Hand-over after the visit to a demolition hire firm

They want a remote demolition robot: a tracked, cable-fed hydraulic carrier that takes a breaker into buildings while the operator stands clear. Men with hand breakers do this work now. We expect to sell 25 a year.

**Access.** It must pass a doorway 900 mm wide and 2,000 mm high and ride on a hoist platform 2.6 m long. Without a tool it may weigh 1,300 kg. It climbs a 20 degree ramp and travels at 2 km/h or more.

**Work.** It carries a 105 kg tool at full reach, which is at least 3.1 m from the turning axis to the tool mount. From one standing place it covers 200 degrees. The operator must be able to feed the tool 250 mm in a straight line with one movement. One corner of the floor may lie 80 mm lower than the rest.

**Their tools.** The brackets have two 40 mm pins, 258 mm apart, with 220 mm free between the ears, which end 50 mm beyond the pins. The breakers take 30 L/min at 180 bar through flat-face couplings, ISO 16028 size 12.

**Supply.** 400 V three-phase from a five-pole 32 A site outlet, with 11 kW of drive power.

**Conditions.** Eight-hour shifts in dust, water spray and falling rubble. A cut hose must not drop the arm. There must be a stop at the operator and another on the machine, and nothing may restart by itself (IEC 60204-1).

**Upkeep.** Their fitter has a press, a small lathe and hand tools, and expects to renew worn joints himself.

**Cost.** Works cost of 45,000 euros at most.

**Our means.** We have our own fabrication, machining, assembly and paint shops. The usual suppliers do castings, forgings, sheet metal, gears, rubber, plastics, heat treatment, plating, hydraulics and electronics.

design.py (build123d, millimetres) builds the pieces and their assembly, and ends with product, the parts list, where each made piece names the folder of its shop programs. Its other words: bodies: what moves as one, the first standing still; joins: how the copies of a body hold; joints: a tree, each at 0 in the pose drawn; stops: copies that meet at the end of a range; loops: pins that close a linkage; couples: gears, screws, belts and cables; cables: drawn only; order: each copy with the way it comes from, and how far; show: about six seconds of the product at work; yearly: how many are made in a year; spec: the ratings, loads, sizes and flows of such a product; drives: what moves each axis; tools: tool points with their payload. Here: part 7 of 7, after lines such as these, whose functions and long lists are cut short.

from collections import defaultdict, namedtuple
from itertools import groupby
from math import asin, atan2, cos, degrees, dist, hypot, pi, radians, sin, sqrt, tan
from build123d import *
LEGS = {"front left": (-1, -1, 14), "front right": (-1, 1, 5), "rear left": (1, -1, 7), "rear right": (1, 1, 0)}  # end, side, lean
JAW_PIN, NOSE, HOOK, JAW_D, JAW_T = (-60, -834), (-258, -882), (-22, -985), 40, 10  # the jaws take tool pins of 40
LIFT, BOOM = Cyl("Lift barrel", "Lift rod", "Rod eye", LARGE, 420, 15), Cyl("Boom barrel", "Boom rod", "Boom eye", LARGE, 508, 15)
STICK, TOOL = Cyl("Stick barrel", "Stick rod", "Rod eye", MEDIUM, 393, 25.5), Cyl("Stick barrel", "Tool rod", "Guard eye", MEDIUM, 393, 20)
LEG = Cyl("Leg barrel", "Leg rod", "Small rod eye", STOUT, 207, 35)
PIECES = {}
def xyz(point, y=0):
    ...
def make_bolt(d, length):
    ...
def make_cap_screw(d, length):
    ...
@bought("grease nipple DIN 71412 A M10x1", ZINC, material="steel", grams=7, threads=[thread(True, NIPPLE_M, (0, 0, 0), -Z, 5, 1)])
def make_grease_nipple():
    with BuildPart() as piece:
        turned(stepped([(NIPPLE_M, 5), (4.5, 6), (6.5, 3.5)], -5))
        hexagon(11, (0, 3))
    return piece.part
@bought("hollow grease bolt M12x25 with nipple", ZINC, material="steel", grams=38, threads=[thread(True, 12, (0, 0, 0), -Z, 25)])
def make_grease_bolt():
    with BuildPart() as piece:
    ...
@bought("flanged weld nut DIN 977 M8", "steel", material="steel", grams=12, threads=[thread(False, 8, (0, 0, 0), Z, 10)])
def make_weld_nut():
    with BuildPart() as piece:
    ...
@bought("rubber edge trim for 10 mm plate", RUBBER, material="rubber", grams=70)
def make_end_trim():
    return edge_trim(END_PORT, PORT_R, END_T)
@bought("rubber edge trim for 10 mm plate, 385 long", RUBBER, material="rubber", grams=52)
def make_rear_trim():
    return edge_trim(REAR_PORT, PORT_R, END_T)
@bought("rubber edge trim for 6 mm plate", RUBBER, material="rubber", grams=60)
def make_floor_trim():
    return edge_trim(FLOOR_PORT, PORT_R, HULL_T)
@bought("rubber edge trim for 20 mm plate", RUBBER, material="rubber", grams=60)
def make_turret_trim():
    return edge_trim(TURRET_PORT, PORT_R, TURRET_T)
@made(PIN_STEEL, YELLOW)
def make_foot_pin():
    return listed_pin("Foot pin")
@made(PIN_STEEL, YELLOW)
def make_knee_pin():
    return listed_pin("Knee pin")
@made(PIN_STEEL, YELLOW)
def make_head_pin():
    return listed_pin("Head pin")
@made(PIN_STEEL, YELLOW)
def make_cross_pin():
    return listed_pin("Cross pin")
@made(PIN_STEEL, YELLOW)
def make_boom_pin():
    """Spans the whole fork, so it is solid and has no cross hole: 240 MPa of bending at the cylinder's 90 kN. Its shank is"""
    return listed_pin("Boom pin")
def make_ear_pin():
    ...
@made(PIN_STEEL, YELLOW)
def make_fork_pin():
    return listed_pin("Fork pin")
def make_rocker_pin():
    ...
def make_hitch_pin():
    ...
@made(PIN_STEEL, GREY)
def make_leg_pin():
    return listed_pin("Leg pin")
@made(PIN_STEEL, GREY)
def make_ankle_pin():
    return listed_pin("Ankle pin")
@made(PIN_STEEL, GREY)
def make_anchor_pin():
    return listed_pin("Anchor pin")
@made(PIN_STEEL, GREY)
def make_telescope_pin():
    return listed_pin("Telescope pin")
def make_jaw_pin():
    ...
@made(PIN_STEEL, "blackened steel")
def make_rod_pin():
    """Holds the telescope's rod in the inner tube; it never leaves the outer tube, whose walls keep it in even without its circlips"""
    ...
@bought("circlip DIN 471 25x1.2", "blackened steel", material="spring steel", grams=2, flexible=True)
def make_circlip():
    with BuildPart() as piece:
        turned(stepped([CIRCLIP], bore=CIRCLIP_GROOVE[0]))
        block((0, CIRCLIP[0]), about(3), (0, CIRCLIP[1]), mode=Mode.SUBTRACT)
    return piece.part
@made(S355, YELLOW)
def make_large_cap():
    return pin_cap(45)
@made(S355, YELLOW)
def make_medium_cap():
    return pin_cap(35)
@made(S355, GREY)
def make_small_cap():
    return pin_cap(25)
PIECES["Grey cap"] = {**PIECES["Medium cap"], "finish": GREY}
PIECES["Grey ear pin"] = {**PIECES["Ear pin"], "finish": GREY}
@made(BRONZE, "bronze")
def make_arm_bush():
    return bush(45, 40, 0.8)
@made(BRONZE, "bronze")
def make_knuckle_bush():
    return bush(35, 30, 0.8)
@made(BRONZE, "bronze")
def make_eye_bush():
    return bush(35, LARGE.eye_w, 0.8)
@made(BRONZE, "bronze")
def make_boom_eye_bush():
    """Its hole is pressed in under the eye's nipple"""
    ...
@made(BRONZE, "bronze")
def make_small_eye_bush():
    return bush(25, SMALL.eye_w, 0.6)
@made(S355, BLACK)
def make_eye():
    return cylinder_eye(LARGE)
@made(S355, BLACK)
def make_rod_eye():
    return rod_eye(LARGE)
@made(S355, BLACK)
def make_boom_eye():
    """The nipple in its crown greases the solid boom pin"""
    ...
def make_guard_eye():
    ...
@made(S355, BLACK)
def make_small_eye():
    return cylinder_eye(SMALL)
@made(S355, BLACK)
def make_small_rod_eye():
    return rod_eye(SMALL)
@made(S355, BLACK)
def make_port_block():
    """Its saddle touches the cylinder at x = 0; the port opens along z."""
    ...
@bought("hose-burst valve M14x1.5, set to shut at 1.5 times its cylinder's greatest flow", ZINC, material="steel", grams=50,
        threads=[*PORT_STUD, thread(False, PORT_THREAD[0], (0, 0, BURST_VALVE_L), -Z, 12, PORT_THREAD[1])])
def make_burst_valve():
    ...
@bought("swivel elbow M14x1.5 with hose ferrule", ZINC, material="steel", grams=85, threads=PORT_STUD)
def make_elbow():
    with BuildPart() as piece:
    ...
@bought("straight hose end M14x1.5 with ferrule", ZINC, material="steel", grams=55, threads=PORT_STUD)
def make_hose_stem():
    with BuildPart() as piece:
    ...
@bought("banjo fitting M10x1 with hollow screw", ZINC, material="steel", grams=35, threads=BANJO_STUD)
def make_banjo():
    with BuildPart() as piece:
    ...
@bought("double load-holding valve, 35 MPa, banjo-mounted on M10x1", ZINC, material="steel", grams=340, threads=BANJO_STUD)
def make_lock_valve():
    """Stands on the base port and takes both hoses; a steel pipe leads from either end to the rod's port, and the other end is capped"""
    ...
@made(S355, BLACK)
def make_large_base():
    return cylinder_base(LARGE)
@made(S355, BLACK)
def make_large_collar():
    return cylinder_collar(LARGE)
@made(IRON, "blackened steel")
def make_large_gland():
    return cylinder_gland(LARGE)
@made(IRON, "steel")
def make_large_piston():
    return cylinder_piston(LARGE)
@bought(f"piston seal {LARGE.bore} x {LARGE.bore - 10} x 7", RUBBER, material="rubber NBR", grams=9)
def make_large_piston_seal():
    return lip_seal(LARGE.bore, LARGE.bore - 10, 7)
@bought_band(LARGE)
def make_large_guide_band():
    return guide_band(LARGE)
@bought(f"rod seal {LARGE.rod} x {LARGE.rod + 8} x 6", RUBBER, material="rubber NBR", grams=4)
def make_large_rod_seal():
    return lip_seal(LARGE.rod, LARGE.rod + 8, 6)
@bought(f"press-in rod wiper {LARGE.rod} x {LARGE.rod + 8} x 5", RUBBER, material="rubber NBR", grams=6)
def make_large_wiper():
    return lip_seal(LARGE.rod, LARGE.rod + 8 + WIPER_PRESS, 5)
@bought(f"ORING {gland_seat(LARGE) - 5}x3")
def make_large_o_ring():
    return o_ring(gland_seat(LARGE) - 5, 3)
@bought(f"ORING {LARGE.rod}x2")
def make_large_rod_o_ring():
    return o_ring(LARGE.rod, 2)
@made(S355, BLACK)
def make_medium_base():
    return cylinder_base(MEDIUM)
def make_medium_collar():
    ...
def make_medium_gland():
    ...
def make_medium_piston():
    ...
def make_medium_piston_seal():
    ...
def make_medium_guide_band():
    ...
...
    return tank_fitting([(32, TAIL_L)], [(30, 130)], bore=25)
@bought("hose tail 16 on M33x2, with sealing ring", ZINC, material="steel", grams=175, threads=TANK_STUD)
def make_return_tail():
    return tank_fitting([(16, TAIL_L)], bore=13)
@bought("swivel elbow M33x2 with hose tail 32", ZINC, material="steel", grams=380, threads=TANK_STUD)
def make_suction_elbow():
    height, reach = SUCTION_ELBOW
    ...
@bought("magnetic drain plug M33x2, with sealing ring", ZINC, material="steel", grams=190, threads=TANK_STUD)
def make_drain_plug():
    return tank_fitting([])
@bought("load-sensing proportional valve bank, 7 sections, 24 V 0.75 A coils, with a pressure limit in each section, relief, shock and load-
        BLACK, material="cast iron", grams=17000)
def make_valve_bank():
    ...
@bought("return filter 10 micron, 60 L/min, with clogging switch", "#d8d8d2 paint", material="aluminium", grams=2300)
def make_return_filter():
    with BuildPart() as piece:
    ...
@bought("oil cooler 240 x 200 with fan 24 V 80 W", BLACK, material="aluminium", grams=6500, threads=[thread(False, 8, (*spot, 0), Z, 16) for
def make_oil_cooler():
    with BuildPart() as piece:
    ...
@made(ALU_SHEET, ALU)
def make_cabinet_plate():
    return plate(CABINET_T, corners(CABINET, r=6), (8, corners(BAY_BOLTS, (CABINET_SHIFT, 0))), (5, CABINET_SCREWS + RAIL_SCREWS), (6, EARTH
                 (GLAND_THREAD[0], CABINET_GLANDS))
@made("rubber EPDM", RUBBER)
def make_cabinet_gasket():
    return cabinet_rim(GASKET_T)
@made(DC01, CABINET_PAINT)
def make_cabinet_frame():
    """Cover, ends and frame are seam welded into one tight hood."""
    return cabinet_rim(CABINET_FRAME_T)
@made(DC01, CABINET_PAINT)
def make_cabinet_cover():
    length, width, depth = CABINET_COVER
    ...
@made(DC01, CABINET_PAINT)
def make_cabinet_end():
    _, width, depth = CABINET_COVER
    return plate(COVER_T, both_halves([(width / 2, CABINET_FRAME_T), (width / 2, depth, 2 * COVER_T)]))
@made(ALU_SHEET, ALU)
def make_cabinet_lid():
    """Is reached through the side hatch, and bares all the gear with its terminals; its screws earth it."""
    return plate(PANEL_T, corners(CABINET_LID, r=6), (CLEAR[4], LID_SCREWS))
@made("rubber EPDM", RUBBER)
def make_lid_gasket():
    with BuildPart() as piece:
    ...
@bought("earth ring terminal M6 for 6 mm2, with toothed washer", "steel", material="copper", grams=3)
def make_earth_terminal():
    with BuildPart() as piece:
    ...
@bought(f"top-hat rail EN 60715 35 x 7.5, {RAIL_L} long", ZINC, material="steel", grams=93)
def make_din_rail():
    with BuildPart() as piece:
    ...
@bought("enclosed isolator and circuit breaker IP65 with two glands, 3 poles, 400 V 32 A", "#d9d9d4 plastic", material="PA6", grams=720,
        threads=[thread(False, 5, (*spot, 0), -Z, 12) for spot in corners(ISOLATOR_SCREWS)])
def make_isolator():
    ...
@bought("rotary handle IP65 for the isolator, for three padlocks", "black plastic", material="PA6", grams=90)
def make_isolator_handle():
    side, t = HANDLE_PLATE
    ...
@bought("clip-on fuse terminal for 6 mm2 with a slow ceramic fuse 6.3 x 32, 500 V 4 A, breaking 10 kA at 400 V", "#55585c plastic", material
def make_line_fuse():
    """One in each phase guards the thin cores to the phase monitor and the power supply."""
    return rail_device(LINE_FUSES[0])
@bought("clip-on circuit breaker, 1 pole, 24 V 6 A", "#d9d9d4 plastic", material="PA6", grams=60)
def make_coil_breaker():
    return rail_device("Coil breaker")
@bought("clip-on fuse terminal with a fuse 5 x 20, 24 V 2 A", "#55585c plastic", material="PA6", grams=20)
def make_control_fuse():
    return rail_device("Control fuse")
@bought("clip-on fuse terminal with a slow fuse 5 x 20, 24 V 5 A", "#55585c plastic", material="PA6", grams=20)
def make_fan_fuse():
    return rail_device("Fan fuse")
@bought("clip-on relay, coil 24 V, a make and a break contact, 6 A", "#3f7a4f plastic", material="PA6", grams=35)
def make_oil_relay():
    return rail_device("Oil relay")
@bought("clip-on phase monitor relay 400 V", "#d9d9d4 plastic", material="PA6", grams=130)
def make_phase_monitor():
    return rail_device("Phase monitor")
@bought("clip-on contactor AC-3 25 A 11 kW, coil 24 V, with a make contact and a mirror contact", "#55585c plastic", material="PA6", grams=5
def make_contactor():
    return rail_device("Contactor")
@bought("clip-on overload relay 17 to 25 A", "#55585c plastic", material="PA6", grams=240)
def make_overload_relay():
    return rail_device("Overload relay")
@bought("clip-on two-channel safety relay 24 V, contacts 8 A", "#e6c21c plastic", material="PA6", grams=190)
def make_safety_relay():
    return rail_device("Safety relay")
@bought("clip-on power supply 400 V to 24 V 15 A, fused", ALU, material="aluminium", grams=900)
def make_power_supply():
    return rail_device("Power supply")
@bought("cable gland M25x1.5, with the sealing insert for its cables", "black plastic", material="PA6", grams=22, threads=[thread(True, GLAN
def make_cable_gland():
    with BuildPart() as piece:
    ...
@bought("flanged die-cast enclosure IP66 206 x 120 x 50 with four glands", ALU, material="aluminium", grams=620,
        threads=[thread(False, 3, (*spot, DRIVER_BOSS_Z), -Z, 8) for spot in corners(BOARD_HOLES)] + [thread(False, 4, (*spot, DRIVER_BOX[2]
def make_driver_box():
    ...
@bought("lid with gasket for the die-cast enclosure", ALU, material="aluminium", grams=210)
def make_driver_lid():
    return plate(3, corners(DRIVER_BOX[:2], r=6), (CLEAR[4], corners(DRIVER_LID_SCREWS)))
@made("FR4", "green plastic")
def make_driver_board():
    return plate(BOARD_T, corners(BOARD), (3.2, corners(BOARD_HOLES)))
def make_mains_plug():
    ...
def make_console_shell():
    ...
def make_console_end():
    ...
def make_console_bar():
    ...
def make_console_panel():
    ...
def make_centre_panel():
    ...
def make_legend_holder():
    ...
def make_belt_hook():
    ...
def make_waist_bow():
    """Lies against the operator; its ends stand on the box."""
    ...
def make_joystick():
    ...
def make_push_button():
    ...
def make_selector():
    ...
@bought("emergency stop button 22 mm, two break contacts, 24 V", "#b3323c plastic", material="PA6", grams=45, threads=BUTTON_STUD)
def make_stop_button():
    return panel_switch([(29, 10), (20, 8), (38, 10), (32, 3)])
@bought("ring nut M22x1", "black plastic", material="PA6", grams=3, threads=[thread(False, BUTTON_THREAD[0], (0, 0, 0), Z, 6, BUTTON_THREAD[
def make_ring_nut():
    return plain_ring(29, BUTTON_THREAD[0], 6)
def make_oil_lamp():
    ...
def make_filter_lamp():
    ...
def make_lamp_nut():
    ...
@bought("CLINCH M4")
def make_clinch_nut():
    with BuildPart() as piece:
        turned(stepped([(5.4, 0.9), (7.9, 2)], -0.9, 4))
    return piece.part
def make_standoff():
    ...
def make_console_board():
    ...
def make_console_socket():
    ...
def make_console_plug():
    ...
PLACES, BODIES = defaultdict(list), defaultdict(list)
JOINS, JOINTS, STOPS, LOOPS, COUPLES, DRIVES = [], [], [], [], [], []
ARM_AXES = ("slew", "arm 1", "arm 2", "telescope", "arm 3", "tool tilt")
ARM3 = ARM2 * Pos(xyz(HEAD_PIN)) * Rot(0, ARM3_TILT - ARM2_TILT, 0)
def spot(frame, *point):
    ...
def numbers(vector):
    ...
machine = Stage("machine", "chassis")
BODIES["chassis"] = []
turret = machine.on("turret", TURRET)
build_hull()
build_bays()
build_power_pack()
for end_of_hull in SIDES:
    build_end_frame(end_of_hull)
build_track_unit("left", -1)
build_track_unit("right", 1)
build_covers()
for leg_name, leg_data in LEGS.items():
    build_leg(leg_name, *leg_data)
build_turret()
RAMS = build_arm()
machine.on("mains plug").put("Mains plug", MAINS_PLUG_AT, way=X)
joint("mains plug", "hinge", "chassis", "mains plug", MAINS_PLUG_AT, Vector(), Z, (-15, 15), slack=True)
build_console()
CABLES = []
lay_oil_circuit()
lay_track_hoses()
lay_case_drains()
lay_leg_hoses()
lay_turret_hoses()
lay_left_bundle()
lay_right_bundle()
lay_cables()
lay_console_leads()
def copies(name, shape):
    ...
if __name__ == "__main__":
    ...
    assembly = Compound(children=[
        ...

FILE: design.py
        *copies("Medium collar", make_medium_collar()),  # Medium collar
        *copies("Stick rod", make_stick_rod()),  # Stick rod
        *copies("Medium gland", make_medium_gland()),  # Medium gland
        *copies("Medium rod seal", make_medium_rod_seal()),  # Medium rod seal
        *copies("Medium o ring", make_medium_o_ring()),  # Medium o ring
        *copies("Medium wiper", make_medium_wiper()),  # Medium wiper
        *copies("Medium piston", make_medium_piston()),  # Medium piston
        *copies("Medium rod o ring", make_medium_rod_o_ring()),  # Medium rod o ring
        *copies("Medium piston seal", make_medium_piston_seal()),  # Medium piston seal
        *copies("Medium guide band", make_medium_guide_band()),  # Medium guide band
        *copies("Grey ear pin", make_ear_pin()),  # Grey ear pin
        *copies("Tool rod", make_tool_rod()),  # Tool rod
        *copies("Guard eye", make_guard_eye()),  # Guard eye
        *copies("Ear pin", make_ear_pin()),  # Ear pin
        *copies("Link plate", make_link_plate()),  # Link plate
        *copies("Link ring", make_link_ring()),  # Link ring
        *copies("Lifting hook", make_lifting_hook()),  # Lifting hook
        *copies("Jaw tube", make_jaw_tube()),  # Jaw tube
        *copies("Hook cheek", make_hook_cheek()),  # Hook cheek
        *copies("Hook jaw", make_hook_jaw()),  # Hook jaw
        *copies("Hitch boss", make_hitch_boss()),  # Hitch boss
        *copies("Key lug", make_key_lug()),  # Key lug
        *copies("Nose jaw", make_nose_jaw()),  # Nose jaw
        *copies("Nose cheek", make_nose_cheek()),  # Nose cheek
        *copies("Jaw pin", make_jaw_pin()),  # Jaw pin
        *copies("Hitch key", make_hitch_key()),  # Hitch key
        *copies("Bolt M10x80", make_bolt(10, 80)),  # Bolt M10x80
        *copies("Cap screw M8x10", make_cap_screw(8, 10)),  # Cap screw M8x10
        *copies("Hitch pin", make_hitch_pin()),  # Hitch pin
        *copies("Rocker", make_rocker()),  # Rocker
        *copies("Rocker pin", make_rocker_pin()),  # Rocker pin
        *copies("Guard spacer", make_guard_spacer()),  # Guard spacer
        *copies("Rod guard", make_rod_guard()),  # Rod guard
        *copies("Mains plug", make_mains_plug()),  # Mains plug
        *copies("Console shell", make_console_shell()),  # Console shell
        *copies("Console end", make_console_end()),  # Console end
        *copies("Console bar", make_console_bar()),  # Console bar
        *copies("Waist bow", make_waist_bow()),  # Waist bow
        *copies("Belt hook", make_belt_hook()),  # Belt hook
        *copies("Standoff", make_standoff()),  # Standoff
        *copies("Console socket", make_console_socket()),  # Console socket
        *copies("Console board", make_console_board()),  # Console board
        *copies("Console panel", make_console_panel()),  # Console panel
        *copies("Joystick", make_joystick()),  # Joystick
        *copies("Centre panel", make_centre_panel()),  # Centre panel
        *copies("Legend holder", make_legend_holder()),  # Legend holder
        *copies("Push button", make_push_button()),  # Push button
        *copies("Selector", make_selector()),  # Selector
        *copies("Oil lamp", make_oil_lamp()),  # Oil lamp
        *copies("Filter lamp", make_filter_lamp()),  # Filter lamp
        *copies("Lamp nut", make_lamp_nut()),  # Lamp nut
        *copies("Console plug", make_console_plug()),  # Console plug
    ])

PAYLOAD_KG = 105
LEGS_DOWN = {f"{name} leg": 98.5 - lean for name, (_, _, lean) in LEGS.items()}


def arm_at(*values):
    return dict(zip(ARM_AXES, values))


product = {
    "name": "Remote demolition robot",
    "yearly": 25,
    "pieces": {name: PIECES[name] for name in PLACES},
    "bodies": dict(BODIES),
    "joins": JOINS,
    "joints": JOINTS,
    "stops": STOPS,
    "loops": LOOPS,
    "couples": COUPLES,
    "drives": DRIVES,
    "tools": [{"on": "Nose jaw-1", "at": numbers(spot(ARM3, (xyz(HOOK) + xyz(NOSE)) / 2)), "payload_kg": PAYLOAD_KG}],

    # Rails
    #   400 V three-phase, 32 A, from a site outlet with a residual-current breaker: mains plug, 18 mm cable, cleat, lockable isolator with circuit breaker on the rear wall;
    #     from there by 18 mm cable to the two contactors in series, and from the first one's line terminals to the three line fuses; all in 6 mm2 (4 mm cores)
    #   400 V three-phase, 4 A: line fuses, for the phase monitor and the power supply, 1 A together; 0.75 mm2 (2.5 mm cores)
    #   Earth: the mains cable's core has a screw of its own on the cabinet plate, which is bolted to bare faces of the hull; motor, power supply and cover share a second
    #   24 V, 15 A: power supply; its plus goes to the coil breaker, the control fuse and the fan fuse, and nowhere else
    #   24 V, 2 A: control fuse, for the safety relay, both contactors' coils, the oil relay, the lamps and the console board, 1 A together; control cable 18 x 0.5 mm2
    #   24 V, 5 A: fan fuse
    #   24 V, switched, 6 A: coil breaker, the safety relay's 8 A contacts, then the second contactor's make contact, so that no valve is live while the motor is off;
    #     10 mm cable with the bus to the lower driver board, and on through the slew ring to the upper one; seven coils at most are on together, 5.3 A
    #   5 V, 0.5 A: the regulator on each board, for its controller, bus driver, sensors and joysticks
    # Loads and inputs
    #   Pump motor, 11 kW, 21 A: contactor and overload relay; 16 mm cable
    #   14 coils of the lower valve bank (two tracks, four outriggers, unloading), 0.75 A each: Q10 to Q23 of the lower driver board; 3 mm leads
    #   14 coils of the upper valve bank (slew, three arms, telescope, tilt, tool), 0.75 A each: Q10 to Q23 of the upper driver board; 3 mm leads
    #   Brakes of the track and slew motors: spring applied, and lifted by the oil that drives them; motor and brake drain to the tank by a 12 mm hose each
    #   Pressure sensor: J5 of the lower driver board; 3 mm lead. A link in that plug sets the address
    #   Oil level and temperature switch: holds the oil relay in; 4 mm cable. Low oil, hot oil or a cut cable drops it, which stops the motor and lights the red lamp
    #   Filter's clogging switch: lights the amber lamp; 4 mm cable. Each lamp has a core of its own in the control cable
    #   Two slew sensors: J5.3 and J5.4 of the upper driver board, pulled up by R3 and R4; 3 mm leads. When one opens or its lead breaks, slewing toward that stop
    #     is ramped down to 4 degrees a second, which brings 5 J
    #   Cooler fan, 3.3 A: the fan fuse; 9 mm cable
    #   Joysticks and panel switches: J3 to J5 of the console board, which is fed and read through the 13 mm control cable
    #   Emergency stop buttons, on the control box and on the rear wall: each has one contact in each of the safety relay's two channels, on a pair of its own, and the relay
    #     watches for a short between them; it drops both contactors and the 24 V of all coils
    #   Reset button: its own pair resets the safety relay, if the mirror contacts show both contactors open; it starts nothing
    #   Motor stop and start buttons, three cores: safety relay, stop button (break), start button (make) with the first contactor's make contact across it, overload relay,
    #     phase monitor, oil relay, both contactors' coils. Whatever opens this chain drops the holding contact, and the motor stays off until start is pressed (IEC 60204-1, 7.5)
    # The list holds the oil hoses and their spiral wraps too
    "cables": CABLES,
    "order": machine.steps,
    "show": [
        {"move": {"control box": 1100, **arm_at(0, 0, 20, 0, 10, 0)}, "seconds": 0.7},
        {"move": {**LEGS_DOWN, "pump motor": 180, **arm_at(0, 15, 40, 0, 35, 0)}, "seconds": 1},
        {"move": {"left track": 180, "right track": 180, "pump motor": 360, **arm_at(0, 30, 60, 0, 60, 20)}, "seconds": 1},
        {"move": arm_at(-35, 50, 72, 280, 85, 20), "seconds": 1.3},
        {"move": arm_at(-35, 80, 62, 200, 55, 90), "seconds": 1.2},
        {"move": arm_at(25, 45, 58, 50, 40, 20), "seconds": 1.3},
    ],
    "spec": {
        "grams": 1278000,
        "volts": 400,
        "watts": 11000,
        "loads": [{"in": f"{cyl.barrel}-1", "bar": 180} for cyl in (BOOM, STICK, LEG)] + [{"on": "Nose jaw-1", "newtons": PAYLOAD_KG * 9.8}],
    },
}
